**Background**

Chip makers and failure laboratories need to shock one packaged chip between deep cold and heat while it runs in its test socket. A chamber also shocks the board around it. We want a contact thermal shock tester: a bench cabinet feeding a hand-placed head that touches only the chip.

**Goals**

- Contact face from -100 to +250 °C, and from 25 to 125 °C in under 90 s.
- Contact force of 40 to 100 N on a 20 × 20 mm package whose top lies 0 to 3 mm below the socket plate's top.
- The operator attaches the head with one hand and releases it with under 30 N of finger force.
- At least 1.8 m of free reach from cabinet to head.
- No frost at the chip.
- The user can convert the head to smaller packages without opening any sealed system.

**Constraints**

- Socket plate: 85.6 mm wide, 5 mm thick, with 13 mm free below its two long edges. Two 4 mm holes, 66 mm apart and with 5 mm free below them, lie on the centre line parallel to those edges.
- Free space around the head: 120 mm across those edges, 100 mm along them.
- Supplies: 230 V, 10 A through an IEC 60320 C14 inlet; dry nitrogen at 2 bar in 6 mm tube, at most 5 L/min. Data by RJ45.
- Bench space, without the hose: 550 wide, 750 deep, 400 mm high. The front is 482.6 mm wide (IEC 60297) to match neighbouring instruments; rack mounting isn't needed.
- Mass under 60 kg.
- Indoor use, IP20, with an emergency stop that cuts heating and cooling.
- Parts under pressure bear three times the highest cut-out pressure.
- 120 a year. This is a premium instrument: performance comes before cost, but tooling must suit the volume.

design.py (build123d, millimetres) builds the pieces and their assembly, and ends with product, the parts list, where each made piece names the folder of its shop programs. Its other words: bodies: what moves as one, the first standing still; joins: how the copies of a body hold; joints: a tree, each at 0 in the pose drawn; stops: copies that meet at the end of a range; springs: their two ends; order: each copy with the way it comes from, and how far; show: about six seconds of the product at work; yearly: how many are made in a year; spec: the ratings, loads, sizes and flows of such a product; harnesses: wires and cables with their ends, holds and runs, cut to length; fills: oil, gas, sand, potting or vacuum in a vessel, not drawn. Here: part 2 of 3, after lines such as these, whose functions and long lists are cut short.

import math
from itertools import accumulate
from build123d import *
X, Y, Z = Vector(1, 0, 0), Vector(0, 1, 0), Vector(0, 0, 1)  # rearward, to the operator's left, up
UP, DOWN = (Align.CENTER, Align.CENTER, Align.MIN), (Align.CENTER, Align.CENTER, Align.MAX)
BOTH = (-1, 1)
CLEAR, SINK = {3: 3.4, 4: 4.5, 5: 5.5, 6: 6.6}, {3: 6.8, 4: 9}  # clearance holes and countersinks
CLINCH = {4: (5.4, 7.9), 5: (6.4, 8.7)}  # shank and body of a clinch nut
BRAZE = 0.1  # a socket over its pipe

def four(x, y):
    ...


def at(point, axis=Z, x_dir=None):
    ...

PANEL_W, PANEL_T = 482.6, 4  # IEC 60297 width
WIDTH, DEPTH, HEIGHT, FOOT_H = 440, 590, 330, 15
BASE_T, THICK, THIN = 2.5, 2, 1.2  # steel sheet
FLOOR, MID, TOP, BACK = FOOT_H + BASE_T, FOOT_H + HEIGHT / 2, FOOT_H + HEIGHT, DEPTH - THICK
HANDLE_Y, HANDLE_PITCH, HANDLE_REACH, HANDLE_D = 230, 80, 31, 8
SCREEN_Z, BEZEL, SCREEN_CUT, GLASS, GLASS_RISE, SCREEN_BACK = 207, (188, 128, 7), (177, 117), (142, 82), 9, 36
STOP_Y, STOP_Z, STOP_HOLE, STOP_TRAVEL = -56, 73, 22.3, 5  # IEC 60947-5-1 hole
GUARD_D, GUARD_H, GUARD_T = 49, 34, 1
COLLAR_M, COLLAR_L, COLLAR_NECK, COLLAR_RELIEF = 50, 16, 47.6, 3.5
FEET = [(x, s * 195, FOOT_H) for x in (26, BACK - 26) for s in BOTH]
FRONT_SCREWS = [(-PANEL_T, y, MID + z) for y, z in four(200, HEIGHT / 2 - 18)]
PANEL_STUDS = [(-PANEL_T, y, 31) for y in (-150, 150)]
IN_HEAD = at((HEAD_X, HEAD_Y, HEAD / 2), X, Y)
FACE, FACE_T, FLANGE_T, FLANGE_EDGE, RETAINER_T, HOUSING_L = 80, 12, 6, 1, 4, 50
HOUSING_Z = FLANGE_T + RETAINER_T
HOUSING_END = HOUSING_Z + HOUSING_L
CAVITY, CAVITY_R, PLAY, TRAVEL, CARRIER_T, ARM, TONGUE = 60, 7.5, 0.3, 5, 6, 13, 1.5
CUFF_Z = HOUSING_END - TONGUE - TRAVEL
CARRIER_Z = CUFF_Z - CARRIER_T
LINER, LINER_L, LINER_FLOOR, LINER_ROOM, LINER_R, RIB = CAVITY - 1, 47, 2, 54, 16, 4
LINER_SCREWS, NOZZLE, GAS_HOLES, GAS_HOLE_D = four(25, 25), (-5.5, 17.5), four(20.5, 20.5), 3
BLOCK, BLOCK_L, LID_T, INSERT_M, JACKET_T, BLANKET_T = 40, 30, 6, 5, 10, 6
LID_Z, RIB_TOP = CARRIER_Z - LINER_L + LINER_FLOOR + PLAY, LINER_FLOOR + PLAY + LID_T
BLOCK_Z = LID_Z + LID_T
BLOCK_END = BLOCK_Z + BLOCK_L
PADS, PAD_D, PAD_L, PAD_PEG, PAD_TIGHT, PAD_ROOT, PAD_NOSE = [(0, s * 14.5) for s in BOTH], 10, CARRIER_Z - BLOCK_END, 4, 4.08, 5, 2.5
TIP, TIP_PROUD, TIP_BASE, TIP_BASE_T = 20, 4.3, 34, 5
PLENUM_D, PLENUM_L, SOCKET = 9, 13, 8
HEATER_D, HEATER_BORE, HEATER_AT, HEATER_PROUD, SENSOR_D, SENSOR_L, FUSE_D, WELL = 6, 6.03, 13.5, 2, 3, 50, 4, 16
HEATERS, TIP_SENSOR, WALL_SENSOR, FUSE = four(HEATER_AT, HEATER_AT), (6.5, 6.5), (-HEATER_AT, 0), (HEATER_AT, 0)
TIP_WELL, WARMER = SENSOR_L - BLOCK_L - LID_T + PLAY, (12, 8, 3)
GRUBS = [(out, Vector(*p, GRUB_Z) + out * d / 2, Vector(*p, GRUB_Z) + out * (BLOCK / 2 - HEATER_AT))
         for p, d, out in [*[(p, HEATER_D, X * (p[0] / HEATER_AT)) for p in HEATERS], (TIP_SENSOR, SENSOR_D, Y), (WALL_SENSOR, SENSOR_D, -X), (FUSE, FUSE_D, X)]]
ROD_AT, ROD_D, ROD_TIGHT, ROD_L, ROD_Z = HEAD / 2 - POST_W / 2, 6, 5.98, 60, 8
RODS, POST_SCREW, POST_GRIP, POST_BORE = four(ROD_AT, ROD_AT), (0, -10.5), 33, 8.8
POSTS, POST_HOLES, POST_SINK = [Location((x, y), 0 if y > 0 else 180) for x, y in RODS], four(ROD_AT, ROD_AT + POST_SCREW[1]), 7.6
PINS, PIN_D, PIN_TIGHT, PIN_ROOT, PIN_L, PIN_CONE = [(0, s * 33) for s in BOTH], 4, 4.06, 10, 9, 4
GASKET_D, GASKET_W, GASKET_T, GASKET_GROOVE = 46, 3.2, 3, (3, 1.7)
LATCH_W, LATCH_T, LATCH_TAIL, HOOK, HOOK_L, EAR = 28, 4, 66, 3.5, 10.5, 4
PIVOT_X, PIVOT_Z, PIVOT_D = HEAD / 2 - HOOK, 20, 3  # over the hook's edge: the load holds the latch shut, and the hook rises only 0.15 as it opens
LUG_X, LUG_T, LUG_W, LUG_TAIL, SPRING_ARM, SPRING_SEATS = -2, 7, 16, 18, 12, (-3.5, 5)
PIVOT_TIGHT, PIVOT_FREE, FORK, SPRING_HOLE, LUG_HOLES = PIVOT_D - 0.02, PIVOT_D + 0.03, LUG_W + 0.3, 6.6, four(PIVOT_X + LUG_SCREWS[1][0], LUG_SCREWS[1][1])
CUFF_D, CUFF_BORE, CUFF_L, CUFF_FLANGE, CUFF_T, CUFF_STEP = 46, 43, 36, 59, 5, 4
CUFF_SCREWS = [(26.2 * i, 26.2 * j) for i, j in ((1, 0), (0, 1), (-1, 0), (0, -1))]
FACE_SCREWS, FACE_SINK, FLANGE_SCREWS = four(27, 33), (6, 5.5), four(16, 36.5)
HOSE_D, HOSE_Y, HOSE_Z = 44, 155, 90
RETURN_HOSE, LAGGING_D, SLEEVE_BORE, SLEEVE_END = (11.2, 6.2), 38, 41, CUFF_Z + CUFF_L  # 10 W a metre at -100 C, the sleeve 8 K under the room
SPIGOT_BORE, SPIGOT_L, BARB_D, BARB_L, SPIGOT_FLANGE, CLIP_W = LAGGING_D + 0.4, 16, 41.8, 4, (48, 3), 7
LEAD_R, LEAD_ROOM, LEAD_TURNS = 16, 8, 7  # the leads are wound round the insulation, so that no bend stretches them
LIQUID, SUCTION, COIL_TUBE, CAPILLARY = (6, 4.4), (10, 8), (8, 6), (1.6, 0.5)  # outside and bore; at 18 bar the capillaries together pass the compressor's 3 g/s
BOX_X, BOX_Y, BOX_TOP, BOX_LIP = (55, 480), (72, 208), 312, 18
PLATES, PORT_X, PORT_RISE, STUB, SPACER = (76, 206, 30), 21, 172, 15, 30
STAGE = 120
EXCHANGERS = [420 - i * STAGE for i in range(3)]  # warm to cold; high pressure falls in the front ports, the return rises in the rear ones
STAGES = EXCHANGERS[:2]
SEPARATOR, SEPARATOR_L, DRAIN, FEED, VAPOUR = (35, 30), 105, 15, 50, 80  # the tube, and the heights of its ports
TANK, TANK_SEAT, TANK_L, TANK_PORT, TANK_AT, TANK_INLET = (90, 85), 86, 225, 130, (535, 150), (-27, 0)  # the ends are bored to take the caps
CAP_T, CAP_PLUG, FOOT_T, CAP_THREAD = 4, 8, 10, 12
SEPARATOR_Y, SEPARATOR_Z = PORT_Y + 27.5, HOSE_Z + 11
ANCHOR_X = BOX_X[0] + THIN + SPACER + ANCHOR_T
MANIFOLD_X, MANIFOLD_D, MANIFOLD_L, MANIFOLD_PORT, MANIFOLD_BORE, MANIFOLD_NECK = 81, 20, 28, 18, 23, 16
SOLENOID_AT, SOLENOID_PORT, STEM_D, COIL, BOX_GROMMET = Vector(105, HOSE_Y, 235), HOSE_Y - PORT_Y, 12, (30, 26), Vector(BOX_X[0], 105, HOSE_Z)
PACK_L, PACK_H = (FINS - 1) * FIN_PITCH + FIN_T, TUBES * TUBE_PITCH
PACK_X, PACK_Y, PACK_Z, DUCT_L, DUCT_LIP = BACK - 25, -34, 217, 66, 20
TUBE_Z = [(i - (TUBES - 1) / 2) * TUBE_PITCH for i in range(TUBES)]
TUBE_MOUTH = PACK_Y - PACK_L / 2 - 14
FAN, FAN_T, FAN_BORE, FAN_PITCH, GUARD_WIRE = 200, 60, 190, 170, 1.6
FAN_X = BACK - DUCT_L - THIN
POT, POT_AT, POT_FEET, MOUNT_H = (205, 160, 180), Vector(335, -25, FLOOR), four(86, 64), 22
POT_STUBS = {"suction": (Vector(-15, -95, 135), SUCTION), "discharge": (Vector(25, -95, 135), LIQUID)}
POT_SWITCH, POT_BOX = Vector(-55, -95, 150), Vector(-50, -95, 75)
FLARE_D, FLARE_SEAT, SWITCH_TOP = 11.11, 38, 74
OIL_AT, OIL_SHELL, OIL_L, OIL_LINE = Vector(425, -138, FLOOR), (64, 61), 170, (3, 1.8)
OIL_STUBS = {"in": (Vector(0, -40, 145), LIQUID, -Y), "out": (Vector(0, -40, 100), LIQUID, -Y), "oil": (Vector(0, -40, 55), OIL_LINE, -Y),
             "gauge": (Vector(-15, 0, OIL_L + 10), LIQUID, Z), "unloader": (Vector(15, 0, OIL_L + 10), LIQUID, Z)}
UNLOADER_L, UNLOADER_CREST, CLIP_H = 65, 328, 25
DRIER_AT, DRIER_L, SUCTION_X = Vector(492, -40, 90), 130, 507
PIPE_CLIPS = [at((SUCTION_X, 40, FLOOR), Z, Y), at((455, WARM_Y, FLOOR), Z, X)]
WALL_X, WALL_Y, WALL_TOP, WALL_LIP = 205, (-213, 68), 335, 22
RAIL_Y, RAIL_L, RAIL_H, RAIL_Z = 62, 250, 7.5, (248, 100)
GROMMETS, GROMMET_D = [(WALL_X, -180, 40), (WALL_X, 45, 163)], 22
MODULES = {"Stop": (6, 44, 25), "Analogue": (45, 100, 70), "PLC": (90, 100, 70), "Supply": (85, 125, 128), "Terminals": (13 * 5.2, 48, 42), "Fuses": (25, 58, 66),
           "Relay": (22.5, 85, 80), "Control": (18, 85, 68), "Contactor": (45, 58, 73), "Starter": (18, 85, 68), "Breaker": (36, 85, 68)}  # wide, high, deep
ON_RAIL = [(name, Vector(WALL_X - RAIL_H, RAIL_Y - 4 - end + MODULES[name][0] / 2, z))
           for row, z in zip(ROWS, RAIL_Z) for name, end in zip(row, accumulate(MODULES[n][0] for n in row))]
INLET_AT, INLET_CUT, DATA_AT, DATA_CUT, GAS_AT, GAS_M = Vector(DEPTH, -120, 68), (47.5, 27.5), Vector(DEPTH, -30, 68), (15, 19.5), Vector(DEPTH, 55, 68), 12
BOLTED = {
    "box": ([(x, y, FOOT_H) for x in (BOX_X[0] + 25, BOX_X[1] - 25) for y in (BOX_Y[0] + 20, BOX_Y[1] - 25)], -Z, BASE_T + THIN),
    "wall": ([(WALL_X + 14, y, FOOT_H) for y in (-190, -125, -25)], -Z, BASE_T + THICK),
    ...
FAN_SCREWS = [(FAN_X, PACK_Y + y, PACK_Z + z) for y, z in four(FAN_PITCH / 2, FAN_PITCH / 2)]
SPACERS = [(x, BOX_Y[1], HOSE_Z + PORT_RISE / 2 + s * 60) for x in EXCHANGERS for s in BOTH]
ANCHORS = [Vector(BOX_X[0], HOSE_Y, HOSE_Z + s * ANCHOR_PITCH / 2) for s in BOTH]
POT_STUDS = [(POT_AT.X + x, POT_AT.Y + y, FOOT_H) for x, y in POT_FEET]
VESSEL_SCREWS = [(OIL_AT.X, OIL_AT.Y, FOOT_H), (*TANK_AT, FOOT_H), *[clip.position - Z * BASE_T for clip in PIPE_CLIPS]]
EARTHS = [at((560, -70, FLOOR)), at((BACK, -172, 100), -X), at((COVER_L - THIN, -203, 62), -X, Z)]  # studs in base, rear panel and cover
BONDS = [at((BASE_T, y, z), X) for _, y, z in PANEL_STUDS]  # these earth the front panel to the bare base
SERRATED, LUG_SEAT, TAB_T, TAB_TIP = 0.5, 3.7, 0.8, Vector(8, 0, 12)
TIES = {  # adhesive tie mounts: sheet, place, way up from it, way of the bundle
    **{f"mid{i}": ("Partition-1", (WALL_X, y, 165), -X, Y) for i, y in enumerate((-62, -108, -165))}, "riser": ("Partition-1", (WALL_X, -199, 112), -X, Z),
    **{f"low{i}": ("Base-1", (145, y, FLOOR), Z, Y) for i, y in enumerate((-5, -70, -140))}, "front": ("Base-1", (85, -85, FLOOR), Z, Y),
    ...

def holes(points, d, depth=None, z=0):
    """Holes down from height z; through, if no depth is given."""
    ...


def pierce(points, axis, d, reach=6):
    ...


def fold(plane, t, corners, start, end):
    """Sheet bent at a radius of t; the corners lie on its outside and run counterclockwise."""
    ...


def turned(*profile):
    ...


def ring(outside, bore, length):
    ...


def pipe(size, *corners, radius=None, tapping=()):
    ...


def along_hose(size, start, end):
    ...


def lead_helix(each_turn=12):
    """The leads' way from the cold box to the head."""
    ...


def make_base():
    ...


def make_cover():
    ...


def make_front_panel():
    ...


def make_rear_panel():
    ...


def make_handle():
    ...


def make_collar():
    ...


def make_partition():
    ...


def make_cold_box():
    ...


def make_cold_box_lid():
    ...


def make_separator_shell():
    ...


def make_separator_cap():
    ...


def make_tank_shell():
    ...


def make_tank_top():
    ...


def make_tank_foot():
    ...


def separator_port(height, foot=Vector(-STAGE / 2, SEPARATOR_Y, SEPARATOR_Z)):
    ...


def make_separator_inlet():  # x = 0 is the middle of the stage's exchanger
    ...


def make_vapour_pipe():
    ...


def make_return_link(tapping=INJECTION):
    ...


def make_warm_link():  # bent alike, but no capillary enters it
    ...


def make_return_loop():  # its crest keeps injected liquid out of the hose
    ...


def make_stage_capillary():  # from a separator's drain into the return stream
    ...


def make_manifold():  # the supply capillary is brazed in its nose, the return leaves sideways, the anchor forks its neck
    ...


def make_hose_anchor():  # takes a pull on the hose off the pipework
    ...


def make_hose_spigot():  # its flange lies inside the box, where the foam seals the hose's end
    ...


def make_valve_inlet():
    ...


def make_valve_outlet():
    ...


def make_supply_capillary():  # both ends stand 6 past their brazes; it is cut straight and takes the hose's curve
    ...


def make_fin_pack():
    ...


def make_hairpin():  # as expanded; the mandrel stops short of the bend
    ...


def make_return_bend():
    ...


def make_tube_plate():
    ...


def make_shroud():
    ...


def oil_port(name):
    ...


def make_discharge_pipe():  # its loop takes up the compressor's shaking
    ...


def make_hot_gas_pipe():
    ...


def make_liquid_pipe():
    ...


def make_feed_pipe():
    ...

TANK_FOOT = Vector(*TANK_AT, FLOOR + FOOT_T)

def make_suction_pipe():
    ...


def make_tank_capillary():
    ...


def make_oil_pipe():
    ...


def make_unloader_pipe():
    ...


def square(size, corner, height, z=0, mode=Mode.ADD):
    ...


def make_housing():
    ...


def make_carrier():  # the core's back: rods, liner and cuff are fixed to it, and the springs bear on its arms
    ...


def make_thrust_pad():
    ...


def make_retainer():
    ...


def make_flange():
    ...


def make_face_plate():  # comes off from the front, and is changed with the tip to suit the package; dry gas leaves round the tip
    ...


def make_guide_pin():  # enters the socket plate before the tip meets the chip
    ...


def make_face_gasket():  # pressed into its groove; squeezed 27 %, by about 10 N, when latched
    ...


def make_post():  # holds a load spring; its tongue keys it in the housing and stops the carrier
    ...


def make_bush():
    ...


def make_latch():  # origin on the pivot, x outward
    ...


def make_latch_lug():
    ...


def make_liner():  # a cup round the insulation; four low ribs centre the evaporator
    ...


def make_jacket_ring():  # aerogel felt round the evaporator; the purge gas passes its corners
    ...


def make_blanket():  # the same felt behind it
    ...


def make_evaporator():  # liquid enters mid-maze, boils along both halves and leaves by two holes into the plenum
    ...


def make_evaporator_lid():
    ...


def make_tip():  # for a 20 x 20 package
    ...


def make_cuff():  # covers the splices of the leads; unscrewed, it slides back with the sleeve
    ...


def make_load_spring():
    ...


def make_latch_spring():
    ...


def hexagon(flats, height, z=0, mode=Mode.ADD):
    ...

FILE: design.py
def make_screw(kind, d, length):
    head, high, key = {("cap", 3): (5.5, 3, 2.5), ("cap", 4): (7, 4, 3), ("button", 4): (7.6, 2.2, 2.5), ("button", 5): (9.5, 2.75, 3), ("button", 6): (10.5, 3.3, 4),
                       ("sunk", 3): (6.72, 0, 2), ("sunk", 4): (8.96, 0, 2.5), ("set", 3): (3, 0, 1.5)}[kind, d]
    top = {"cap": [(d, 0), (head, 0), (head, high)], "button": [(d, 0), (head, 0), (head, 0.15 * high), (0.8 * head, 0.65 * high), (0.5 * head, high)],
           "sunk": [(d, (d - head) / 2), (head, 0)], "set": [(d, 0)]}[kind]
    with BuildPart() as screw:
        add(turned((0, -length), (0.8 * d, -length), (d, 0.1 * d - length), *top, (0, high)))
        hexagon(key, -0.45 * d, high, Mode.SUBTRACT)
    return screw.part


def make_nut(d, flats, height):
    with BuildPart() as nut:
        hexagon(flats, height)
        holes([(0, 0)], d)
    return nut.part


def make_bolt():
    with BuildPart() as bolt:
        hexagon(10, 4)
        Cylinder(3, 12, align=DOWN)
    return bolt.part


def make_lock_nut():
    with BuildPart() as nut:
        add(make_nut(6, 10, 5.2))
        add(ring(9, 6, 7))
    return nut.part


def make_clinch_nut(d):
    shank, body = CLINCH[d]
    return turned((d, -0.9), (shank, -0.9), (shank, 0), (body, 0), (body, 2), (d, 2))


def make_foot():
    return turned((5.3, 0), (5.3, -4.2), (11, -4.2), (11, -FOOT_H), (23, -FOOT_H), (25.4, 1.2 - FOOT_H), (30, 0))


def make_return_hose():
    start, end = MANIFOLD_X + SOCKET, BLOCK_END - SOCKET
    with BuildPart() as hose:
        add(along_hose(RETURN_HOSE, start - 25, end + 25))
        with Locations(at((start, HOSE_Y, HOSE_Z), -X), IN_HEAD * Location(Z * end)):
            add(ring(*SUCTION, 25))
    return hose.part


def make_hose_insulation():  # the leads lie between the turns of its outer layers, which stop short of the splices
    with BuildPart() as lagging:
        add(along_hose((LAGGING_D, RETURN_HOSE[0]), BOX_X[0] + 5, SLEEVE_END))
        add(pipe((LEAD_ROOM, 0), *lead_helix(), radius=40), mode=Mode.SUBTRACT)
        add(IN_HEAD * at(Z * SLEEVE_END, -Z) * ring(18, RETURN_HOSE[0], CUFF_L - 8))
    return lagging.part


def make_hose_clip():
    with BuildPart() as clip:
        add(ring(HOSE_D + 1, HOSE_D - 0.4, CLIP_W))
        with Locations((HOSE_D / 2 + 2, 0)):
            Box(4, 8, CLIP_W, align=UP)
    return clip.part


def make_pipe_clip():
    d, jaw = SUCTION[0], 1.5
    with BuildPart() as clip:
        Box(14, d + 2 * jaw, CLIP_H + d / 2 + jaw, align=UP)
        pierce([(0, 0, CLIP_H)], X, d, 8)
        with Locations((0, -d / 2, CLIP_H)):
            Box(14, d, d - 0.8, mode=Mode.SUBTRACT)
        holes([(0, 0)], 6, CAP_THREAD, CAP_THREAD)
    return clip.part


def stubs(ports, length, bored):
    """Solder sockets: (mouth, tube, way out) of each."""
    for mouth, (d, bore), out in ports:
        with Locations(at(mouth, out)):
            Cylinder(d / 2 + 1.2, length, align=DOWN)
            CounterBoreHole(bore / 2, (d + BRAZE) / 2, SOCKET, bored)


def make_oil_separator():
    with BuildPart() as separator:
        Cylinder(OIL_SHELL[0] / 2, OIL_L, align=UP)
        fillet(separator.edges().filter_by(GeomType.CIRCLE), 4)
        holes([(0, 0)], OIL_SHELL[1], OIL_L - 6, OIL_L - 3)
        Cylinder(7, CAP_THREAD + 3, align=UP)
        holes([(0, 0)], 6, CAP_THREAD, CAP_THREAD)
        stubs(OIL_STUBS.values(), 12, 15)
    return separator.part


def make_unloader():  # shut; from 21 bar it lets gas into the tank, which with the high side holds the whole charge at 22
    neck, top = LIQUID[0] + 3, UNLOADER_L
    return turned((0, -SOCKET), (LIQUID[0], -SOCKET), (LIQUID[0], 10), (20, 14), (20, top - 16), (neck, top - 12), (neck, top),
                  (LIQUID[0] + BRAZE, top), (LIQUID[0] + BRAZE, top - SOCKET), (0, top - SOCKET))


def make_feed_valve():  # open; shut, it lets the compressor draw the head empty before it is heated, while the stages stay cold
    with BuildPart() as valve:
        Cylinder(12, 20)
        Cylinder(STEM_D / 2, BOX_TOP + COIL[1] - SOLENOID_AT.Z, align=UP)
        stubs([(out * SOLENOID_PORT, LIQUID, out) for out in (-Y, -Z)], 15, SOLENOID_PORT + 2)
    return valve.part


def make_exchanger():
    width, height, depth = PLATES
    with BuildPart() as exchanger:
        with BuildSketch():
            RectangleRounded(width, height, 17)
        extrude(amount=depth)
        with GridLocations(0, SPACERS[1][2] - SPACERS[0][2], 1, 2):
            Cylinder(3, 12, align=DOWN)
        for x, (d, bore) in ((-PORT_X, LIQUID), (PORT_X, SUCTION)):
            ports = [(x, s * PORT_RISE / 2) for s in BOTH]
            with Locations(*ports):
                Cylinder(d / 2 + 2.5, depth + STUB, align=UP)
            holes(ports, d + BRAZE, SOCKET, depth + STUB)
            holes(ports, bore, depth / 2 + STUB + 6, depth + STUB)
            pierce([(x, 0, depth / 2)], Y, bore + 1, PORT_RISE / 2)  # each side's channels as one passage
    return exchanger.part


def make_compressor():
    a, b, high = POT
    with BuildPart() as pot:
        with BuildSketch(Plane.XY.offset(16)):
            Ellipse(a / 2, b / 2)
        extrude(amount=high)
        fillet(pot.edges().group_by(Axis.Z)[0] + pot.edges().group_by(Axis.Z)[-1], 30)
        with BuildSketch(Plane.XY.offset(108)):
            Ellipse(a / 2 + 3, b / 2 + 3)
        extrude(amount=5)
        with BuildSketch(Plane.XY.offset(14)):
            RectangleRounded(a - 5, b - 4, 14)
        extrude(amount=3)
        holes(POT_FEET, 16, 3, 17)
        with Locations(at(POT_BOX, -Y, X)):  # start relay and overload
            Box(50, 50, 60, align=DOWN)
        with Locations(at(POT_SWITCH - Z * 20, -Y, X)):  # the process stub
            Box(12, 12, 40, align=DOWN)
            Box(12, 12, 6, align=UP)
        stubs([*[(*stub, -Y) for stub in POT_STUBS.values()], (POT_SWITCH, LIQUID, Z)], 22, 18)
    return pot.part


def make_compressor_mount():  # the nut seats on a steel sleeve inside it
    return turned((6.6, 0), (26, 0), (24, 14), (16, 14), (16, 17), (19, 17), (16, MOUNT_H), (6.6, MOUNT_H))


def make_drier():
    end = DRIER_L / 2
    half = [(25, end - 25), (9, end - 14), (9, end), (LIQUID[0] + BRAZE, end), (LIQUID[0] + BRAZE, end - SOCKET), (LIQUID[1], end - SOCKET)]
    return turned(*half, *[(d, -z) for d, z in reversed(half)])


def make_pressure_switch():
    with BuildPart() as switch:
        add(make_valve_cap())
        add(turned((0, 40), (14, 40), (22, 44), (22, 58), (17, 58), (17, SWITCH_TOP), (0, SWITCH_TOP)))
    return switch.part


def make_valve_cap():
    with BuildPart() as nut:
        hexagon(14, 12, FLARE_SEAT - 8)
        holes([(0, 0)], FLARE_D, 8, FLARE_SEAT)
    return nut.part


def make_access_valve():  # 1/4 SAE flare, 7/16-20 UNF; the circuit is pumped out from all three and charged before the switches go on
    with BuildPart() as valve:
        add(turned((0, -SOCKET), (6, -SOCKET), (6, 22), (FLARE_D, 22), (FLARE_D, FLARE_SEAT - 2.8), (5.5, FLARE_SEAT), (0, FLARE_SEAT)))
        hexagon(12, 5, 20)
    return valve.part


def make_fan_frame():
    with BuildPart() as frame:
        square(FAN, 12, 6)
        square(FAN, 12, 6, FAN_T - 6)
        Cylinder(FAN_BORE / 2 + 3, FAN_T, align=UP)
        with GridLocations(FAN_PITCH, FAN_PITCH, 2, 2):
            Cylinder(6, FAN_T, align=UP)
        holes([(0, 0)], FAN_BORE)
        holes(four(FAN_PITCH / 2, FAN_PITCH / 2), CLEAR[4])
        with Locations((0, 0, FAN_T)):
            Box(FAN - 4, 8, 6, align=DOWN)
            Box(8, FAN - 4, 6, align=DOWN)
            Cylinder(36, 12, align=DOWN)
            Cylinder(4, FAN_T - 10, align=DOWN)
    return frame.part


def make_fan_guard():
    with BuildPart() as guard:
        with BuildSketch():
            for r in range(FAN_BORE // 2, 10, -8):
                Circle(r)
                Circle(r - GUARD_WIRE, mode=Mode.SUBTRACT)
            for angle in (45, -45):
                SlotCenterToCenter(FAN_PITCH * math.sqrt(2), 8, angle)
        extrude(amount=GUARD_WIRE)
        holes(four(FAN_PITCH / 2, FAN_PITCH / 2), CLEAR[4])
    return guard.part


def make_fan_rotor():
    with BuildPart() as rotor:
        with PolarLocations(0, 5):
            with Locations(Location((58, 0, 0), (32, 0, 0))):
                Box(70, 60, 2)
        Cylinder(FAN_BORE / 2 - 2, 40, mode=Mode.INTERSECT)
        Cylinder(36, 40)
        holes([(0, 0)], 8.1)
    return rotor.part


SCREEN_RJ45, SCREEN_PLUG = ((x, 0.5 - SCREEN_CUT[1] / 2, -24) for x in (-15, 20))
CLAMPS = [Location((x, y), 0 if y > 0 else 180) for x, y in four(55, SCREEN_CUT[1] / 2 - 0.5)]


def make_screen_housing():
    with BuildPart() as housing:
        Box(*BEZEL, align=UP)
        fillet(housing.edges().filter_by(Axis.Z), 3)
        chamfer(housing.edges().group_by(Axis.Z)[-1], 1)
        Box(SCREEN_CUT[0] - 1, SCREEN_CUT[1] - 1, SCREEN_BACK, align=DOWN)
        with Locations((0, GLASS_RISE, BEZEL[2])):
            Box(*GLASS, 2, align=DOWN, mode=Mode.SUBTRACT)
        with Locations(*[place * Location((0, 0, -18)) for place in CLAMPS]):
            Box(12, 10, 8, mode=Mode.SUBTRACT)
        with Locations(SCREEN_RJ45):
            Box(11.9, 26, 7, mode=Mode.SUBTRACT)
    return housing.part


def make_screen_glass():
    with BuildPart() as glass:
        with Locations((0, GLASS_RISE, BEZEL[2] - 2)):
            Box(GLASS[0] - 0.2, GLASS[1] - 0.2, 1.2, align=UP)
    return glass.part


def make_screen_clamp():
    with BuildPart() as clamp:
        with Locations((0, 3, -18)):
            Box(12, 16, 8)
        with Locations((0, 6, -PANEL_T)):
            Cylinder(2, 26, align=DOWN)
    return clamp.part


def make_stop_guard():
    with BuildPart() as guard:
        add(turned((STOP_HOLE, 0), (GUARD_D - 4, 0), (GUARD_D, 12), (GUARD_D, GUARD_H), (GUARD_D - 4, GUARD_H), (GUARD_D - 4, 12), (GUARD_D - 8, GUARD_T), (STOP_HOLE, GUARD_T)))
        pierce([(0, 0, GUARD_H)], Y, 36, GUARD_D)  # room for the fingers that twist it free
    return guard.part


def make_stop_body():
    return turned((0, -13), (22, -13), (22, 0), (29.5, 0), (29.5, 11), (18.3, 11), (18.3, 5), (0, 5))


def make_stop_button():
    with BuildPart() as button:
        add(turned((0, 5 + STOP_TRAVEL), (18, 5 + STOP_TRAVEL), (18, 20), (40, 20), (40, 39), (0, 39)))
        fillet(button.edges().group_by(Axis.Z)[-1], 8)
    return button.part


def make_stop_contacts():
    with BuildPart() as contacts:
        square(29.5, 2, -6, -13)
        with Locations((0, 0, -19)):
            Box(19.7, 38, 28, align=DOWN)
    return contacts.part


def make_rail():  # EN 60715 top hat, 35 x 7.5
    half = [(17.5, 0), (17.5, -1), (13.5, -1), (13.5, -RAIL_H)], [(12.5, 1 - RAIL_H), (12.5, 0)]
    with BuildPart() as rail:
        with BuildSketch(Plane.YZ):
            Polygon(*half[0], (0, -RAIL_H), (0, 1 - RAIL_H), *half[1], align=None)
            mirror(about=Plane.YZ)
        extrude(amount=RAIL_L / 2, both=True)
        holes([(RAIL_Y - RAIL_L / 2 - y, 0) for _, y, _ in BOLTED["rails"][0][:2]], CLEAR[4])
    return rail.part


def make_module(name):
    width, height, depth = MODULES[name]
    with BuildPart() as module:
        with Locations((0, 0, -5)):
            Box(width, height, 0.7 * depth + 5, align=UP)
            Box(width, 0.55 * height, depth + 5, align=UP)
        Box(width, 35.2, 1.1, align=DOWN, mode=Mode.SUBTRACT)
        Box(width, 32, 5, align=DOWN, mode=Mode.SUBTRACT)
        with Locations((0, 0, 0.7 * depth)):
            with GridLocations(7.5, 0.8 * height, max(1, int(width // 8)), 2):
                Cylinder(2, 6, mode=Mode.SUBTRACT)  # release buttons of the push-in terminals
    return module.part


def snap_in(cut, depth):
    """The body of a socket that snaps into the rear panel."""
    Box(cut[0] + 4, cut[1] + 3.5, 3, align=UP)
    Box(cut[0] - 0.4, cut[1] - 0.4, depth, align=DOWN)
    with BuildSketch(Plane.YZ) as barbs:
        Polygon(*[(s * (cut[1] / 2 + out), z - THICK) for s, out, z in ((1, 0.5, -0.1), (-1, 0.5, -0.1), (-1, -0.5, -7), (1, -0.5, -7))], align=None)
    extrude(barbs.sketch, amount=4, both=True)


def make_inlet():  # IEC 60320 C14
    with BuildPart() as inlet:
        snap_in(INLET_CUT, 24)
        with BuildSketch(Plane((-13.5, 0, 3), -Y, Z)):
            Polygon((-12.3, -8.3), (12.3, -8.3), (12.3, 3.3), (7.3, 8.3), (-7.3, 8.3), (-12.3, 3.3), align=None)
        extrude(amount=-16.5, mode=Mode.SUBTRACT)
        with Locations((-15.5, -7, -13.5), (-15.5, 7, -13.5), (-11.5, 0, -13.5)):
            Box(4, 2, 15, align=UP)
        with Locations((14, 0, 3)):
            Box(13, 19.2, 18, mode=Mode.SUBTRACT)
        with Locations((0.3, 0, 3)):
            Box(8, 24, 1)  # fuse drawer
        with Locations(*[(x, 0, -24) for x in (-14, 0, 14)]):
            Box(0.8, 4.8, 8, align=DOWN)
    return inlet.part


def make_rocker():
    with BuildPart() as rocker:
        with BuildSketch(Plane.YZ):
            Polygon((-8.2, -3), (8.2, -3), (8.8, 3.2), (0, 1.8), (-8.8, 3.2), align=None, rotation=-9)
        extrude(amount=6.4, both=True)
    return rocker.part


def make_data_socket():  # RJ45
    with BuildPart() as socket:
        snap_in(DATA_CUT, 30)
        with Locations((0, 0, 3), (0, 0, -30)):
            Box(11.9, 7, 26, mode=Mode.SUBTRACT)
    return socket.part


def make_purge_valve():  # push-in for 6 mm tube outside, 3 mm inside
    with BuildPart() as valve:
        Box(22, 22, 40, align=DOWN)
        Cylinder(GAS_M / 2, 16, align=UP)
        with Locations(at((-11, 0, -20), -X)):
            Cylinder(10, 30, align=UP)
        holes([(0, 0)], 6, 15, 16)
        holes([(0, 0)], 2)
    return valve.part


def make_earth_tab():  # DIN 46244 blade, 6.3 x 0.8
    with BuildPart() as tab:
        fold(Plane.XZ, TAB_T, [(0, 0), (TAB_TIP.X + TAB_T / 2, 0), (TAB_TIP.X + TAB_T / 2, TAB_TIP.Z)], -3.15, 3.15)
        Cylinder(4, TAB_T, align=UP)
        holes([(0, 0)], 4.3)
    return tab.part


def make_grommet(sheet, bore):
    return turned((bore, -2), (GROMMET_D + 4, -2), (GROMMET_D + 4, 0), (GROMMET_D, 0), (GROMMET_D, sheet), (GROMMET_D + 4, sheet), (GROMMET_D + 4, sheet + 2), (bore, sheet + 2))


def make_tie_mount():
    with BuildPart() as mount:
        square(19, 2, 1.5)
        square(10, 1, 4)
        with Locations((0, 0, 1.5)):
            Box(4, 10, 1.4, align=UP, mode=Mode.SUBTRACT)
    return mount.part


def placed(part, places):
    return [place * part for place in places]


def in_head(points, z, axis=Z):
    return [IN_HEAD * at((x, y, z), axis, X) for x, y in points]


def on_rail(name):
    return placed(make_module(name), [at(p, -X, -Y) for n, p in ON_RAIL if n == name])


ON_SCREEN, ON_STOP = at((-PANEL_T, 0, SCREEN_Z), -X, -Y), at((-PANEL_T - GUARD_T, STOP_Y, STOP_Z), -X, -Y)
ON_FAN, ROCKER_AT = at((FAN_X, PACK_Y, PACK_Z), -X, -Y), INLET_AT + (2, 14, 0)
ON_PIVOT = [IN_HEAD * Location((0, 0, 0), turn) * Location((PIVOT_X, 0, PIVOT_Z)) for turn in (0, 180)]
SEPARATORS = [Vector(x - STAGE / 2, SEPARATOR_Y, SEPARATOR_Z) for x in STAGES]
VALVES = [POT_AT + POT_SWITCH, oil_port("gauge") + Z * SOCKET, TANK_FOOT + Z * (TANK_L + CAP_T)]

if __name__ == "__main__":
    assembly = Compound(children=[
        Location() * make_base(),  # Base-1
        Location() * make_cover(),  # Cover-1
        Location() * make_front_panel(),  # Front panel-1
        Location() * make_rear_panel(),  # Rear panel-1
        Location() * make_partition(),  # Partition-1
        *placed(make_screw("button", 4, 8), [at(p, out) for points, out, _ in BOLTED.values() for p in points]),  # Sheet screw
        *placed(make_clinch_nut(4), [at(Vector(p) - out * grip, -out) for points, out, grip in [*BOLTED.values(), (FRONT_SCREWS, -X, PANEL_T + THIN), (FAN_SCREWS, -X, THIN)] for p in points]),  # Clinch nut
        *placed(make_screw("sunk", 4, 8), [at(p, -X) for p in FRONT_SCREWS]),  # Panel screw
        *placed(ring(4, 0, 12), [at(p, X) for p in PANEL_STUDS]),  # Stud
        *placed(make_nut(4, 7, 3.2), [bond * Pos(Z * SERRATED) for bond in BONDS]),  # Nut
        *placed(ring(4, 0, 15), [stud * Pos(-Z * t) for stud, t in zip(EARTHS, (BASE_T, THICK, THIN))]),  # Earth stud
        *placed(ring(8, 4.3, SERRATED), EARTHS + BONDS),  # Lock washer
        *placed(make_nut(4, 7, 3.2), [stud * Pos(Z * z) for z in (SERRATED, LUG_SEAT + 1) for stud in EARTHS[:2]] + [EARTHS[2] * Pos(Z * (SERRATED + TAB_T))]),  # Earth nut
        EARTHS[2] * Location(Z * SERRATED) * make_earth_tab(),  # Earth tab-1
        *placed(make_foot(), map(at, FEET)),  # Foot
        *placed(make_screw("button", 5, 10), [at(Vector(p) - Z * 4.2, -Z) for p in FEET]),  # Foot screw
        *placed(make_clinch_nut(5), [at(Vector(p) + Z * BASE_T) for p in FEET]),  # Foot nut
        *placed(make_handle(), [at((-PANEL_T, s * HANDLE_Y, MID), -X, Z) for s in BOTH]),  # Handle
        *placed(make_screw("button", 5, 12), [at((0, y, MID + z), X) for y, z in four(HANDLE_Y, HANDLE_PITCH / 2)]),  # Handle screw
        at((-PANEL_T, HOSE_Y, HOSE_Z), -X) * make_collar(),  # Collar-1
        at((0, HOSE_Y, HOSE_Z), X, Z) * make_nut(COLLAR_M, 60, 8),  # Collar nut-1
        ON_SCREEN * make_screen_housing(),  # Touch panel-1
        ON_SCREEN * make_screen_glass(),  # Screen-1
        *placed(make_screen_clamp(), [ON_SCREEN * place for place in CLAMPS]),  # Screen clamp
        ON_STOP * Location((0, 0, -GUARD_T)) * make_stop_guard(),  # Stop guard-1
        ON_STOP * make_stop_body(),  # Stop body-1
        ON_STOP * make_stop_button(),  # Stop button-1
        ON_STOP * Location((0, 0, -GUARD_T - PANEL_T - 6)) * ring(29, 22, 6),  # Stop nut-1
        ON_STOP * make_stop_contacts(),  # Stop contacts-1

        *placed(make_rail(), [at((WALL_X - RAIL_H, RAIL_Y - RAIL_L / 2, z), -X, -Y) for z in RAIL_Z]),  # Rail
        *on_rail("Stop"),  # End stop
        *on_rail("Analogue"),  # Sensor module
        *on_rail("PLC"),  # PLC
        *on_rail("Supply"),  # Power supply
        *on_rail("Terminals"),  # Terminals
        *on_rail("Fuses"),  # Heater fuses
        *on_rail("Relay"),  # Solid state relay
        *on_rail("Control"),  # Control breaker
        *on_rail("Contactor"),  # Contactor
        *on_rail("Starter"),  # Compressor contactor
        *on_rail("Breaker"),  # Mains breaker
        *placed(make_grommet(THICK, 16), [at(p, X) for p in GROMMETS]),  # Grommet
        *placed(make_tie_mount(), [at(*tie[1:]) for tie in TIES.values()]),  # Tie mount
        at(INLET_AT, X, Y) * make_inlet(),  # Mains inlet-1
        at(ROCKER_AT, X, Y) * make_rocker(),  # Rocker-1
        at(DATA_AT, X, Y) * make_data_socket(),  # Data socket-1
        at(GAS_AT - X * THICK, X, Y) * make_purge_valve(),  # Purge valve-1
        at(GAS_AT, X) * make_nut(GAS_M, 17, 4),  # Valve nut-1

        Location(POT_AT) * make_compressor(),  # Compressor-1
        *placed(make_compressor_mount(), [at(Vector(p) + Z * BASE_T) for p in POT_STUDS]),  # Compressor mount
        *placed(ring(6, 0, 35), map(at, POT_STUDS)),  # Mount stud
        *placed(ring(18, 6.4, 1.6), [at(Vector(p) + Z * (BASE_T + MOUNT_H)) for p in POT_STUDS]),  # Mount washer
        *placed(make_lock_nut(), [at(Vector(p) + Z * (BASE_T + MOUNT_H + 1.6)) for p in POT_STUDS]),  # Mount nut
        *placed(make_access_valve(), map(Location, VALVES)),  # Access valve
        Location(VALVES[0]) * make_pressure_switch(),  # Low pressure switch-1
        Location(VALVES[1]) * make_pressure_switch(),  # High pressure switch-1
        *placed(make_separator_shell(), map(Location, SEPARATORS)),  # Separator shell
        *placed(make_separator_cap(), [place for p in SEPARATORS for place in (at(p, -Z), at(p + Z * SEPARATOR_L))]),  # Separator cap
        Location(OIL_AT) * make_oil_separator(),  # Oil separator-1
        Location() * make_oil_pipe(),  # Oil pipe-1
        Location(oil_port("unloader") + Z * SOCKET) * make_unloader(),  # Unloader-1
        Location() * make_unloader_pipe(),  # Unloader pipe-1
        Location(TANK_FOOT) * make_tank_shell(),  # Tank shell-1
        at(TANK_FOOT, -Z) * make_tank_foot(),  # Tank foot-1
        at(TANK_FOOT + Z * TANK_L) * make_tank_top(),  # Tank top-1
        Location(VALVES[2]) * make_valve_cap(),  # Valve cap-1
        *placed(make_screw("button", 6, 12), [at(p, -Z) for p in VESSEL_SCREWS]),  # Vessel screw
        at((PACK_X, PACK_Y + PACK_L / 2, PACK_Z), -Y, X) * make_fin_pack(),  # Fin pack-1
        *placed(make_tube_plate(), [at((PACK_X, PACK_Y + s * PACK_L / 2, PACK_Z), Z * s, X) for s in BOTH]),  # Tube plate
        *placed(make_hairpin(), [Location((PACK_X, TUBE_MOUTH, PACK_Z + z)) for z in TUBE_Z[::2]]),  # Hairpin
        *placed(make_return_bend(), [Location((PACK_X, TUBE_MOUTH + SOCKET, PACK_Z + z), 180) for z in TUBE_Z[1:-1:2]]),  # Return bend
        Location() * make_shroud(),  # Shroud-1
        ON_FAN * make_fan_frame(),  # Fan frame-1
        ON_FAN * Location((0, 0, FAN_T - 32.2)) * make_fan_rotor(),  # Fan rotor-1
        ON_FAN * Location(Z * FAN_T) * make_fan_guard(),  # Fan guard-1
        *placed(make_screw("cap", 4, 65), [at(Vector(p) - X * (FAN_T + GUARD_WIRE), -X) for p in FAN_SCREWS]),  # Fan screw
        Location() * make_discharge_pipe(),  # Discharge pipe-1
        Location() * make_hot_gas_pipe(),  # Hot gas pipe-1
        Location() * make_liquid_pipe(),  # Liquid pipe-1
        at(DRIER_AT, Y) * make_drier(),  # Drier-1
        Location() * make_feed_pipe(),  # Feed pipe-1
        Location() * make_suction_pipe(),  # Suction pipe-1
        *placed(make_pipe_clip(), PIPE_CLIPS),  # Pipe clip
        Location() * make_tank_capillary(),  # Tank capillary-1

        Location() * make_cold_box(),  # Cold box-1
        Location() * make_cold_box_lid(),  # Cold box lid-1
        *placed(ring(16, 6, SPACER), [at(Vector(p) - Y * THIN, -Y) for p in SPACERS] + [at(p + X * THIN, X) for p in ANCHORS]),  # Spacer
        *placed(make_bolt(), [at(p, Y) for p in SPACERS] + [at(p, -X) for p in ANCHORS] + [at((ANCHOR_X, p.Y, p.Z), X) for p in ANCHORS]),  # Spacer screw
        at((ANCHOR_X, HOSE_Y, HOSE_Z), -X, Z) * make_hose_anchor(),  # Hose anchor-1
        *placed(make_exchanger(), [at((x, BOX_Y[1] - THIN - SPACER, HOSE_Z + PORT_RISE / 2), -Y, X) for x in EXCHANGERS]),  # Exchanger
        *placed(make_separator_inlet(), [Location(X * x) for x in STAGES]),  # Separator inlet
        *placed(make_vapour_pipe(), [Location(X * x) for x in STAGES]),  # Vapour pipe
        Location(X * STAGES[0]) * make_warm_link(),  # Warm link-1
        Location(X * STAGES[1]) * make_return_link(),  # Return link-1
        *placed(make_stage_capillary(), [Location(separator_port(DRAIN, p)) for p in SEPARATORS]),  # Stage capillary
        Location(X * EXCHANGERS[2]) * make_return_loop(),  # Return loop-1
        at((MANIFOLD_X, HOSE_Y, HOSE_Z), -X, -Y) * make_manifold(),  # Manifold-1
        Location() * make_valve_inlet(),  # Valve inlet-1
        Location(SOLENOID_AT) * make_feed_valve(),  # Feed valve-1
        Location((SOLENOID_AT.X, HOSE_Y, BOX_TOP)) * ring(COIL[0], STEM_D, COIL[1]),  # Feed coil-1
        Location() * make_valve_outlet(),  # Valve outlet-1
        at((BOX_X[0] + THIN, HOSE_Y, HOSE_Z), -X) * make_hose_spigot(),  # Hose spigot-1
        at(BOX_GROMMET, X) * make_grommet(THIN, 8),  # Box grommet-1

        Location() * make_supply_capillary(),  # Supply capillary-1
        Location() * make_return_hose(),  # Return hose-1
        Location() * make_hose_insulation(),  # Hose insulation-1
        Location() * along_hose((HOSE_D, SLEEVE_BORE), BOX_X[0], SLEEVE_END),  # Hose sleeve-1
        *placed(make_hose_clip(), [IN_HEAD * Location(Z * (SLEEVE_END + 2), 70), at((BOX_X[0] - 2, HOSE_Y, HOSE_Z), -X, Y)]),  # Hose clip
        IN_HEAD * Location(Z * CUFF_Z) * make_cuff(),  # Cuff-1
        *placed(make_screw("cap", 3, 10), in_head(CUFF_SCREWS, CUFF_Z + CUFF_T)),  # Cuff screw

        IN_HEAD * Location(Z * CARRIER_Z) * make_carrier(),  # Carrier-1
        *placed(ring(ROD_D, 0, ROD_L), in_head(RODS, ROD_Z)),  # Guide rod
        *placed(make_thrust_pad(), in_head(PADS, CARRIER_Z)),  # Thrust pad
        *placed(Box(*WARMER, align=UP), in_head(PADS[:1], CUFF_Z)),  # Dew heater
        IN_HEAD * Location(Z * (CARRIER_Z - LINER_L)) * make_liner(),  # Liner-1
        *placed(make_screw("sunk", 3, 12), in_head(LINER_SCREWS, CUFF_Z)),  # Liner screw
        *placed(make_jacket_ring(), [IN_HEAD * Location(Z * (BLOCK_Z + z)) for z in range(0, BLOCK_L, JACKET_T)]),  # Jacket ring
        IN_HEAD * Location(Z * BLOCK_END) * make_blanket(),  # Blanket-1
        IN_HEAD * Location(Z * BLOCK_Z) * make_evaporator(),  # Evaporator-1
        IN_HEAD * Location(Z * LID_Z) * make_evaporator_lid(),  # Evaporator lid-1
        *placed(ring(INSERT_M, 3, LID_T), in_head(HEATERS, LID_Z + PLAY)),  # Thread insert
        IN_HEAD * Location(Z * LID_Z) * make_tip(),  # Tip-1
        *placed(make_screw("cap", 3, 10), in_head(HEATERS, LID_Z - TIP_BASE_T, -Z)),  # Tip screw
        *placed(ring(HEATER_D, 0, BLOCK_L), in_head(HEATERS, BLOCK_Z + HEATER_PROUD)),  # Heater
        *placed(ring(SENSOR_D, 0, SENSOR_L), in_head([TIP_SENSOR], BLOCK_END, -Z)),  # Tip sensor
        *placed(ring(SENSOR_D, 0, WELL), in_head([WALL_SENSOR], BLOCK_END, -Z)),  # Wall sensor
        *placed(ring(FUSE_D, 0, WELL), in_head([FUSE], BLOCK_END, -Z)),  # Thermal fuse
        *placed(make_screw("set", 3, 3), [IN_HEAD * at(point + Z * BLOCK_Z + out * 3, out) for out, point, _ in GRUBS]),  # Set screw

        IN_HEAD * Location(Z * HOUSING_Z) * make_housing(),  # Housing-1
        *placed(make_bush(), in_head(RODS, HOUSING_Z) + in_head(RODS, CARRIER_Z - PLAY, -Z)),  # Bush
        *placed(make_post(), [IN_HEAD * Location(Z * HOUSING_END) * post for post in POSTS]),  # Post
        *placed(make_screw("cap", 4, 40), in_head(POST_HOLES, HOUSING_END + POST_GRIP)),  # Post screw
        *placed(make_load_spring(), in_head(RODS, CUFF_Z)),  # Load spring
        IN_HEAD * Location(Z * FLANGE_T) * make_retainer(),  # Retainer-1
        IN_HEAD * make_flange(),  # Flange-1
        *placed(make_screw("sunk", 4, 16), in_head(FLANGE_SCREWS, 0, -Z)),  # Retainer screw
        IN_HEAD * make_face_plate(),  # Face plate-1
        *placed(make_screw("cap", 3, 12), in_head(FACE_SCREWS, FACE_SINK[1] - FACE_T, -Z)),  # Face screw
        *placed(make_guide_pin(), in_head(PINS, -FACE_T, -Z)),  # Guide pin
        IN_HEAD * at(Z * (GASKET_GROOVE[1] - FACE_T), -Z) * make_face_gasket(),  # Face gasket-1
        *placed(make_latch_lug(), ON_PIVOT),  # Latch lug
        *placed(make_screw("cap", 3, 12), in_head(LUG_HOLES, 0, -Z)),  # Lug screw
        *placed(make_latch(), ON_PIVOT),  # Latch
        *placed(ring(PIVOT_D, 0, LATCH_W), [pivot * at(-Y * LATCH_W / 2, Y) for pivot in ON_PIVOT]),  # Latch pin
        *placed(make_latch_spring(), [pivot * at((SPRING_SEATS[0], 0, SPRING_ARM), X) for pivot in ON_PIVOT]),  # Latch spring
    ])


def each(name, last=1, first=1):
    return [f"{name}-{i}" for i in range(first, last + 1)]


def bolts(name, *joints):
    """The screws or clinch nuts of these joints."""
    kinds = [key for key, (points, _, _) in BOLTED.items() for _ in points] + ["front"] * 4 + ["fan"] * 4
    return [f"{name}-{i + 1}" for i, key in enumerate(kinds) if key in joints]


def mounts(sheet):
    return [f"Tie mount-{i + 1}" for i, tie in enumerate(TIES.values()) if tie[0] == sheet]


def put(copies, way=None, travel=60, **more):
    return {"put": [copies] if isinstance(copies, str) else copies, **({"from": way, "travel": travel} if way else {}), **more}


def group(name, *steps):
    return {"group": name, "steps": list(steps)}


def joined(copies, to, how):
    return [[copy, to, how] for copy in copies]


def made(material, finish, *names):
    return {name: {"folder": name.lower().replace(" ", "_"), "material": material, "finish": finish} for name in names}


def bought(what, material, finish, grams, **more):
    return {"bought": what, "material": material, "finish": finish, "grams": grams, **more}


def thread(male, d, pitch, start, end, places=((0, 0),)):
    return [{"male": male, "d": d, "pitch": pitch, "from": [x, y, start], "to": [x, y, end]} for x, y in places]


# The refrigerant's way, joint by joint
CIRCUIT = [
    ["Compressor-1", "Discharge pipe-1", "Oil separator-1", "Hot gas pipe-1", "Hairpin-4", "Return bend-3", "Hairpin-3", "Return bend-2", "Hairpin-2", "Return bend-1",
     "Hairpin-1", "Liquid pipe-1", "Drier-1", "Feed pipe-1", "Exchanger-1", "Separator inlet-1", "Separator shell-1", "Vapour pipe-1", "Exchanger-2", "Separator inlet-2",
     "Separator shell-2", "Vapour pipe-2", "Exchanger-3", "Valve inlet-1", "Feed valve-1", "Valve outlet-1", "Manifold-1", "Supply capillary-1",
     "Evaporator-1", "Return hose-1", "Manifold-1", "Return loop-1", "Exchanger-3", "Return link-1", "Exchanger-2", "Warm link-1", "Exchanger-1", "Suction pipe-1",
     "Compressor-1", "Access valve-1"],
    ["Separator shell-1", "Stage capillary-1", "Return link-1"], ["Separator shell-2", "Stage capillary-2", "Return loop-1"],
    ["Access valve-2", "Oil separator-1", "Oil pipe-1", "Suction pipe-1", "Tank capillary-1", "Tank shell-1"], ["Oil separator-1", "Unloader-1", "Unloader pipe-1", "Tank top-1"],
    ["Separator cap-1", "Separator shell-1", "Separator cap-2"], ["Separator cap-3", "Separator shell-2", "Separator cap-4"],
    ["Tank foot-1", "Tank shell-1", "Tank top-1", "Access valve-3"],
]
STOP, TOUCH, INLET = "latching emergency stop switch for a 22.3 hole, mushroom 40, 2 NC 3 A", "touch panel 6.5 inch, cut-out 177 x 117, 24 V 6 W", "mains entry module C14 with 2-pole switch and fuse T10 A, snap-in"
FLARE_NUT = thread(False, FLARE_D, 1.27, FLARE_SEAT - 8, FLARE_SEAT)
BLOWER = "mains axial fan 200 x 200 x 60, 230 V 45 W, 550 m3/h"
SOLENOID = "cryogenic solenoid valve 2/2, shut at rest, long stem, 6 mm solder ends, -196 C, 45 bar, 24 V 8 W"
LOCKED = [("Vessel screw-1", "Oil separator-1"), ("Vessel screw-2", "Tank foot-1"), *zip(each("Fan screw", 4), bolts("Clinch nut", "fan")),
          *zip(each("Lug screw", 4), ["Latch lug-2"] * 2 + ["Latch lug-1"] * 2)]
SHELL = ["Housing-1", *each("Bush", 8), *each("Post", 4), *each("Post screw", 4), "Retainer-1", "Flange-1", *each("Retainer screw", 4), "Face plate-1", *each("Face screw", 4),
         *each("Guide pin", 2), "Face gasket-1", *each("Latch lug", 2), *each("Lug screw", 4), *each("Latch pin", 2)]
PIECES = {
    **made("steel DC01", "#e2e2e0 paint", "Cover", "Rear panel"),
    **made("aluminium 5052-H32", "#cfcfcf paint", "Front panel"),
    **made("galvanised steel DX51D", "zinc steel", "Base", "Partition", "Cold box", "Cold box lid", "Tube plate", "Shroud"),
    **made("stainless steel 304", "stainless steel", "Handle", "Tank shell", "Tank top", "Tank foot", "Hose anchor", "Guide pin", "Load spring", "Latch spring"),
    **made("copper", "copper", "Separator shell", "Separator cap", "Oil pipe", "Unloader pipe", "Hairpin", "Return bend", "Discharge pipe", "Hot gas pipe",
           "Liquid pipe", "Feed pipe", "Suction pipe", "Tank capillary", "Separator inlet", "Vapour pipe", "Warm link", "Return link", "Return loop", "Stage capillary",
           "Supply capillary", "Manifold", "Valve inlet", "Valve outlet"),
    **made("copper", "nickel", "Evaporator", "Evaporator lid"),
    **made("copper", "gold", "Tip"),

    **made("aluminium 3003-H14", "aluminium", "Fin pack"),
    **made("aluminium 6061-T6", "#3c3c3c anodised aluminium", "Housing", "Post", "Latch", "Latch lug", "Collar", "Cuff", "Carrier", "Hose spigot"),
    **made("aluminium 6061-T6", "aluminium", "Flange", "Retainer"),
    **made("PEEK", "#b3a465 plastic", "Face plate", "Liner", "Thrust pad"),
    **made("phosphor bronze", "bronze", "Bush"),
    **made("felt", "grey plastic", "Jacket ring", "Blanket"),  # silica aerogel on glass fibre, -200 to 650 C
    **{name: {"bought": size} for name, size in {
        "Sheet screw": "ISO7380 M4x8", "Clinch nut": "CLINCH M4", "Panel screw": "ISO10642 M4x8", "Stud": "STUD M4x12", "Earth stud": "STUD M4x15", "Earth nut": "ISO4032 M4",
        "Nut": "ISO4032 M4", "Foot screw": "ISO7380 M5x10",
        "Foot nut": "CLINCH M5", "Handle screw": "ISO7380 M5x12", "Mount stud": "STUD M6x35", "Mount nut": "ISO7040 M6", "Vessel screw": "ISO7380 M6x12",
        "Fan screw": "ISO4762 M4x65", "Spacer screw": "ISO4017 M6x12", "Cuff screw": "ISO4762 M3x10", "Retainer screw": "ISO10642 M4x16", "Tip screw": "ISO4762 M3x10",
        "Set screw": "ISO4026 M3x3", "Post screw": "ISO4762 M4x40", "Face screw": "ISO4762 M3x12", "Liner screw": "ISO10642 M3x12", "Lug screw": "ISO4762 M3x12"}.items()},
    "Mount washer": bought("large washer ISO 7093 M6", "zinc steel", "zinc steel", 3),
    "Lock washer": bought("serrated lock washer DIN 6798 M4", "zinc steel", "zinc steel", 0.2),
    "Earth tab": bought("angled earth tab 6.3 for an M4 stud", "brass", "tin", 1),
    "Foot": bought("rubber foot 30 x 15 with steel washer, screw hole M5, 21 kg", "rubber", "black rubber", 11),
    "Collar nut": bought("gland lock nut M50 x 1.5", "PA6", "black plastic", 10, threads=thread(False, COLLAR_M, 1.5, 0, 8)),
    "Touch panel": bought(TOUCH, "PC-ABS V0", "#9a9fa3 plastic", 560),
    "Screen": bought(TOUCH, "glass", "#27373a plastic", 45),
    "Screen clamp": bought("touch panel mounting clip", "zinc steel", "zinc steel", 8),
    "Stop guard": bought("emergency stop guard for 22 mm buttons", "PA6", "#f2c51b plastic", 10),
    "Stop body": bought(STOP, "PA6", "black plastic", 14, threads=thread(True, 22, 1.5, -13, -0.5)),
    "Stop button": bought(STOP, "PA6", "#b5321f plastic", 14),
    "Stop nut": bought(STOP, "PA6", "grey plastic", 4, threads=thread(False, 22, 1.5, 0, 6)),
    "Stop contacts": bought(STOP, "PA6", "grey plastic", 28),
    "Rail": bought("top-hat rail EN 60715 35 x 7.5, 250 long", "zinc steel", "zinc steel", 90),
    "End stop": bought("rail end clamp", "PA6 V0", "grey plastic", 6),
    "Sensor module": bought("PLC Pt1000 module, 4 in, 45 wide, push-in, fed by the CPU's bus", "PC V0", "light grey plastic", 200),
    "PLC": bought("PLC CPU, 8 in, 6 out, 90 wide, 24 V, push-in", "PC V0", "light grey plastic", 370),
    "Power supply": bought("rail power supply 24 V 20 A 480 W, push-in", "PA6-GF30 V0", "grey plastic", 1040),
    "Terminals": bought("13 push-in rail terminals 5.2 wide: 5 bridged, 3 single, 5 earth, 2.5 mm2 24 A", "PA6-GF30 V0", "grey plastic", 70),
    "Heater fuses": bought("4 push-in rail fuse terminals 6.2 wide with a feed bridge, 5 x 20 F4 A", "PA6-GF30 V0", "black plastic", 60),
    "Solid state relay": bought("rail solid state relay 24 V DC 20 A, with heat sink, push-in", "PC V0", "dark grey plastic", 220),
    "Control breaker": bought("circuit breaker 1-pole C2 24 V DC, push-in", "PA6-GF30 V0", "white plastic", 100),
    "Contactor": bought("contactor 3-pole 9 A (20 A resistive), coil 24 V DC, push-in", "PA6-GF30 V0", "light grey plastic", 220),
    "Compressor contactor": bought("modular contactor 2-pole 9 A (25 A resistive), 18 wide, coil 24 V DC, push-in", "PA6-GF30 V0", "light grey plastic", 130),
    "Mains breaker": bought("circuit breaker 2-pole C8 230 V, push-in", "PA6-GF30 V0", "white plastic", 200),
    "Grommet": bought("rubber grommet for a 22 hole in 2 mm sheet", "rubber", "black rubber", 2),
    "Box grommet": bought("membrane grommet for a 22 hole in 1.2 mm sheet", "rubber", "black rubber", 3),
    "Tie mount": bought("adhesive cable tie mount 19 x 19", "PA6", "white plastic", 1),
    "Mains inlet": bought(INLET, "PA6", "black plastic", 27),
    "Rocker": bought(INLET, "PC", "red plastic", 1.5),
    "Data socket": bought("RJ45 snap-in panel coupler", "PC V0", "black plastic", 8),
    "Purge valve": bought("bulkhead solenoid valve 2/2, 24 V 2 W, push-in ports, 3 L/min orifice", "brass", "nickel", 140, threads=thread(True, GAS_M, 1, 0, 16)),
    "Valve nut": bought("bulkhead nut M12 x 1", "brass", "nickel", 5, threads=thread(False, GAS_M, 1, 0, 4)),
    "Compressor": bought("hermetic low-temperature compressor 16 cm3, 230 V 650 W, with start relay and overload", "mild steel S235", "black paint", 11600),
    "Compressor mount": bought("compressor mounting grommet with sleeve", "rubber NR", "black rubber", 14),
    "Low pressure switch": bought("low pressure cut-out for vacuum, opens at 0.5 bar absolute, 1/4 SAE nut with depressor", "brass", "brass", 45, threads=FLARE_NUT),
    "High pressure switch": bought("high pressure cut-out 26 bar, 1/4 SAE nut with depressor", "brass", "brass", 45, threads=FLARE_NUT),
    "Access valve": bought("access valve 1/4 SAE, 6 mm solder stem", "brass", "brass", 18, threads=thread(True, FLARE_D, 1.27, 25, FLARE_SEAT)),
    "Valve cap": bought("flare cap nut 1/4 SAE", "brass", "brass", 10, threads=FLARE_NUT),
    "Drier": bought("filter drier 30 g, 6 mm solder ends", "copper", "copper", 95),
    "Oil separator": bought("coalescing oil separator 64 x 170 with float valve and two gauge ports, solder ends, 45 bar", "mild steel S235", "black paint", 750,
                            threads=thread(False, 6, 1, 0, CAP_THREAD)),
    "Unloader": bought("inlet pressure regulator, opens at 21 bar, 6 mm solder ends, 45 bar", "brass", "brass", 90),
    "Feed valve": bought(SOLENOID, "stainless steel 304", "stainless steel", 110),
    "Feed coil": bought(SOLENOID, "PA6-GF30", "black plastic", 70),
    "Pipe clip": bought("stand-off pipe clip 10, M6 insert", "PA6", "black plastic", 8, threads=thread(False, 6, 1, 0, CAP_THREAD)),
    "Fan frame": bought(BLOWER, "aluminium A380", "black paint", 1100),
    "Fan rotor": bought(BLOWER, "PBT-GF30", "black plastic", 400),
    "Fan guard": bought("wire finger guard for a 200 fan", "zinc steel", "chrome", 70),
    "Spacer": bought("insulating spacer 16 x 30, M6 through", "PA6-GF30", "white plastic", 7, threads=thread(False, 6, 1, 0, SPACER)),
    "Exchanger": bought("brazed plate heat exchanger 76 x 206, 10 plates, solder sockets, 45 bar", "stainless steel 316", "stainless steel", 950,
                        threads=thread(True, 6, 1, -12, 0, [(0, -60), (0, 60)])),
    "Return hose": bought("braided corrugated stainless hose DN6, 10 mm tube ends, 2.3 m, 60 bar", "stainless steel 316L", "stainless steel", 420),
    "Hose insulation": bought("foil-faced aerogel felt tape, -200 to 650 C, wound to 38 across over 2.2 m", "aerogel felt", "grey plastic", 350),
    "Hose sleeve": bought("silicone duct with a steel wire helix in its wall, 44 x 1.5, 2.2 m", "silicone", "#2e2e2e rubber", 620),
    "Hose clip": bought("stepless ear hose clamp 45 x 7", "stainless steel 304", "stainless steel", 6),
    "Face gasket": bought("soft silicone sponge strip 3.2 x 3, -60 to 230 C, 145 long", "silicone", "#b3a465 rubber", 0.5),
    "Heater": bought("cartridge heater 6 x 30, 24 V 70 W, glass-braided leads", "stainless steel 304", "stainless steel", 5),
    "Tip sensor": bought("Pt1000 probe 3 x 50, -200 to 400 C", "stainless steel 316", "stainless steel", 2),
    "Wall sensor": bought("Pt1000 probe 3 x 16, -200 to 400 C", "stainless steel 316", "stainless steel", 1),
    "Thermal fuse": bought("thermal fuse in a steel sheath 4 x 16, opens at 280 C, 2 A", "stainless steel 304", "stainless steel", 1),
    "Dew heater": bought("self-limiting PTC heater 12 x 8 x 3, 40 C, 24 V 8 W", "aluminium 6061-T6", "aluminium", 1),  # keeps the shell over the dew point
    "Thread insert": bought("key-locking thread bush, 3 mm inside, 5 mm outside, 6 long", "stainless steel 303", "stainless steel", 0.5,
                            threads=thread(True, INSERT_M, 0.8, 0, LID_T) + thread(False, 3, 0.5, 0, LID_T)),
    "Latch pin": bought("hardened dowel ISO 8734, 3 m6 x 28", "stainless steel 420", "stainless steel", 1.5),
    "Guide rod": bought("hardened dowel ISO 8734, 6 m6 x 60", "stainless steel 420", "stainless steel", 13),
}
PIECES["Tip screw"]["material"] = PIECES["Set screw"]["material"] = "stainless steel 304"  # grows with the copper
PIECES["Hairpin"]["set"] = True
PIECES["Stud"]["finish"] = PIECES["Panel screw"]["finish"] = PIECES["Front panel"]["finish"]


# ---- Wiring
LAST = {"after": "@controls"}


def end(copy, by, point, out, pins, row=-Y, pitch=7):
    """A dash among the pins is a place that this end leaves free."""
    pins = pins.split()
    return {"on": copy, "by": by, "at": point, "out": out, "row": row,
            "pins": {pin: Vector(point) + row * pitch * (i - (len(pins) - 1) / 2) for i, pin in enumerate(pins) if pin != "-"}}
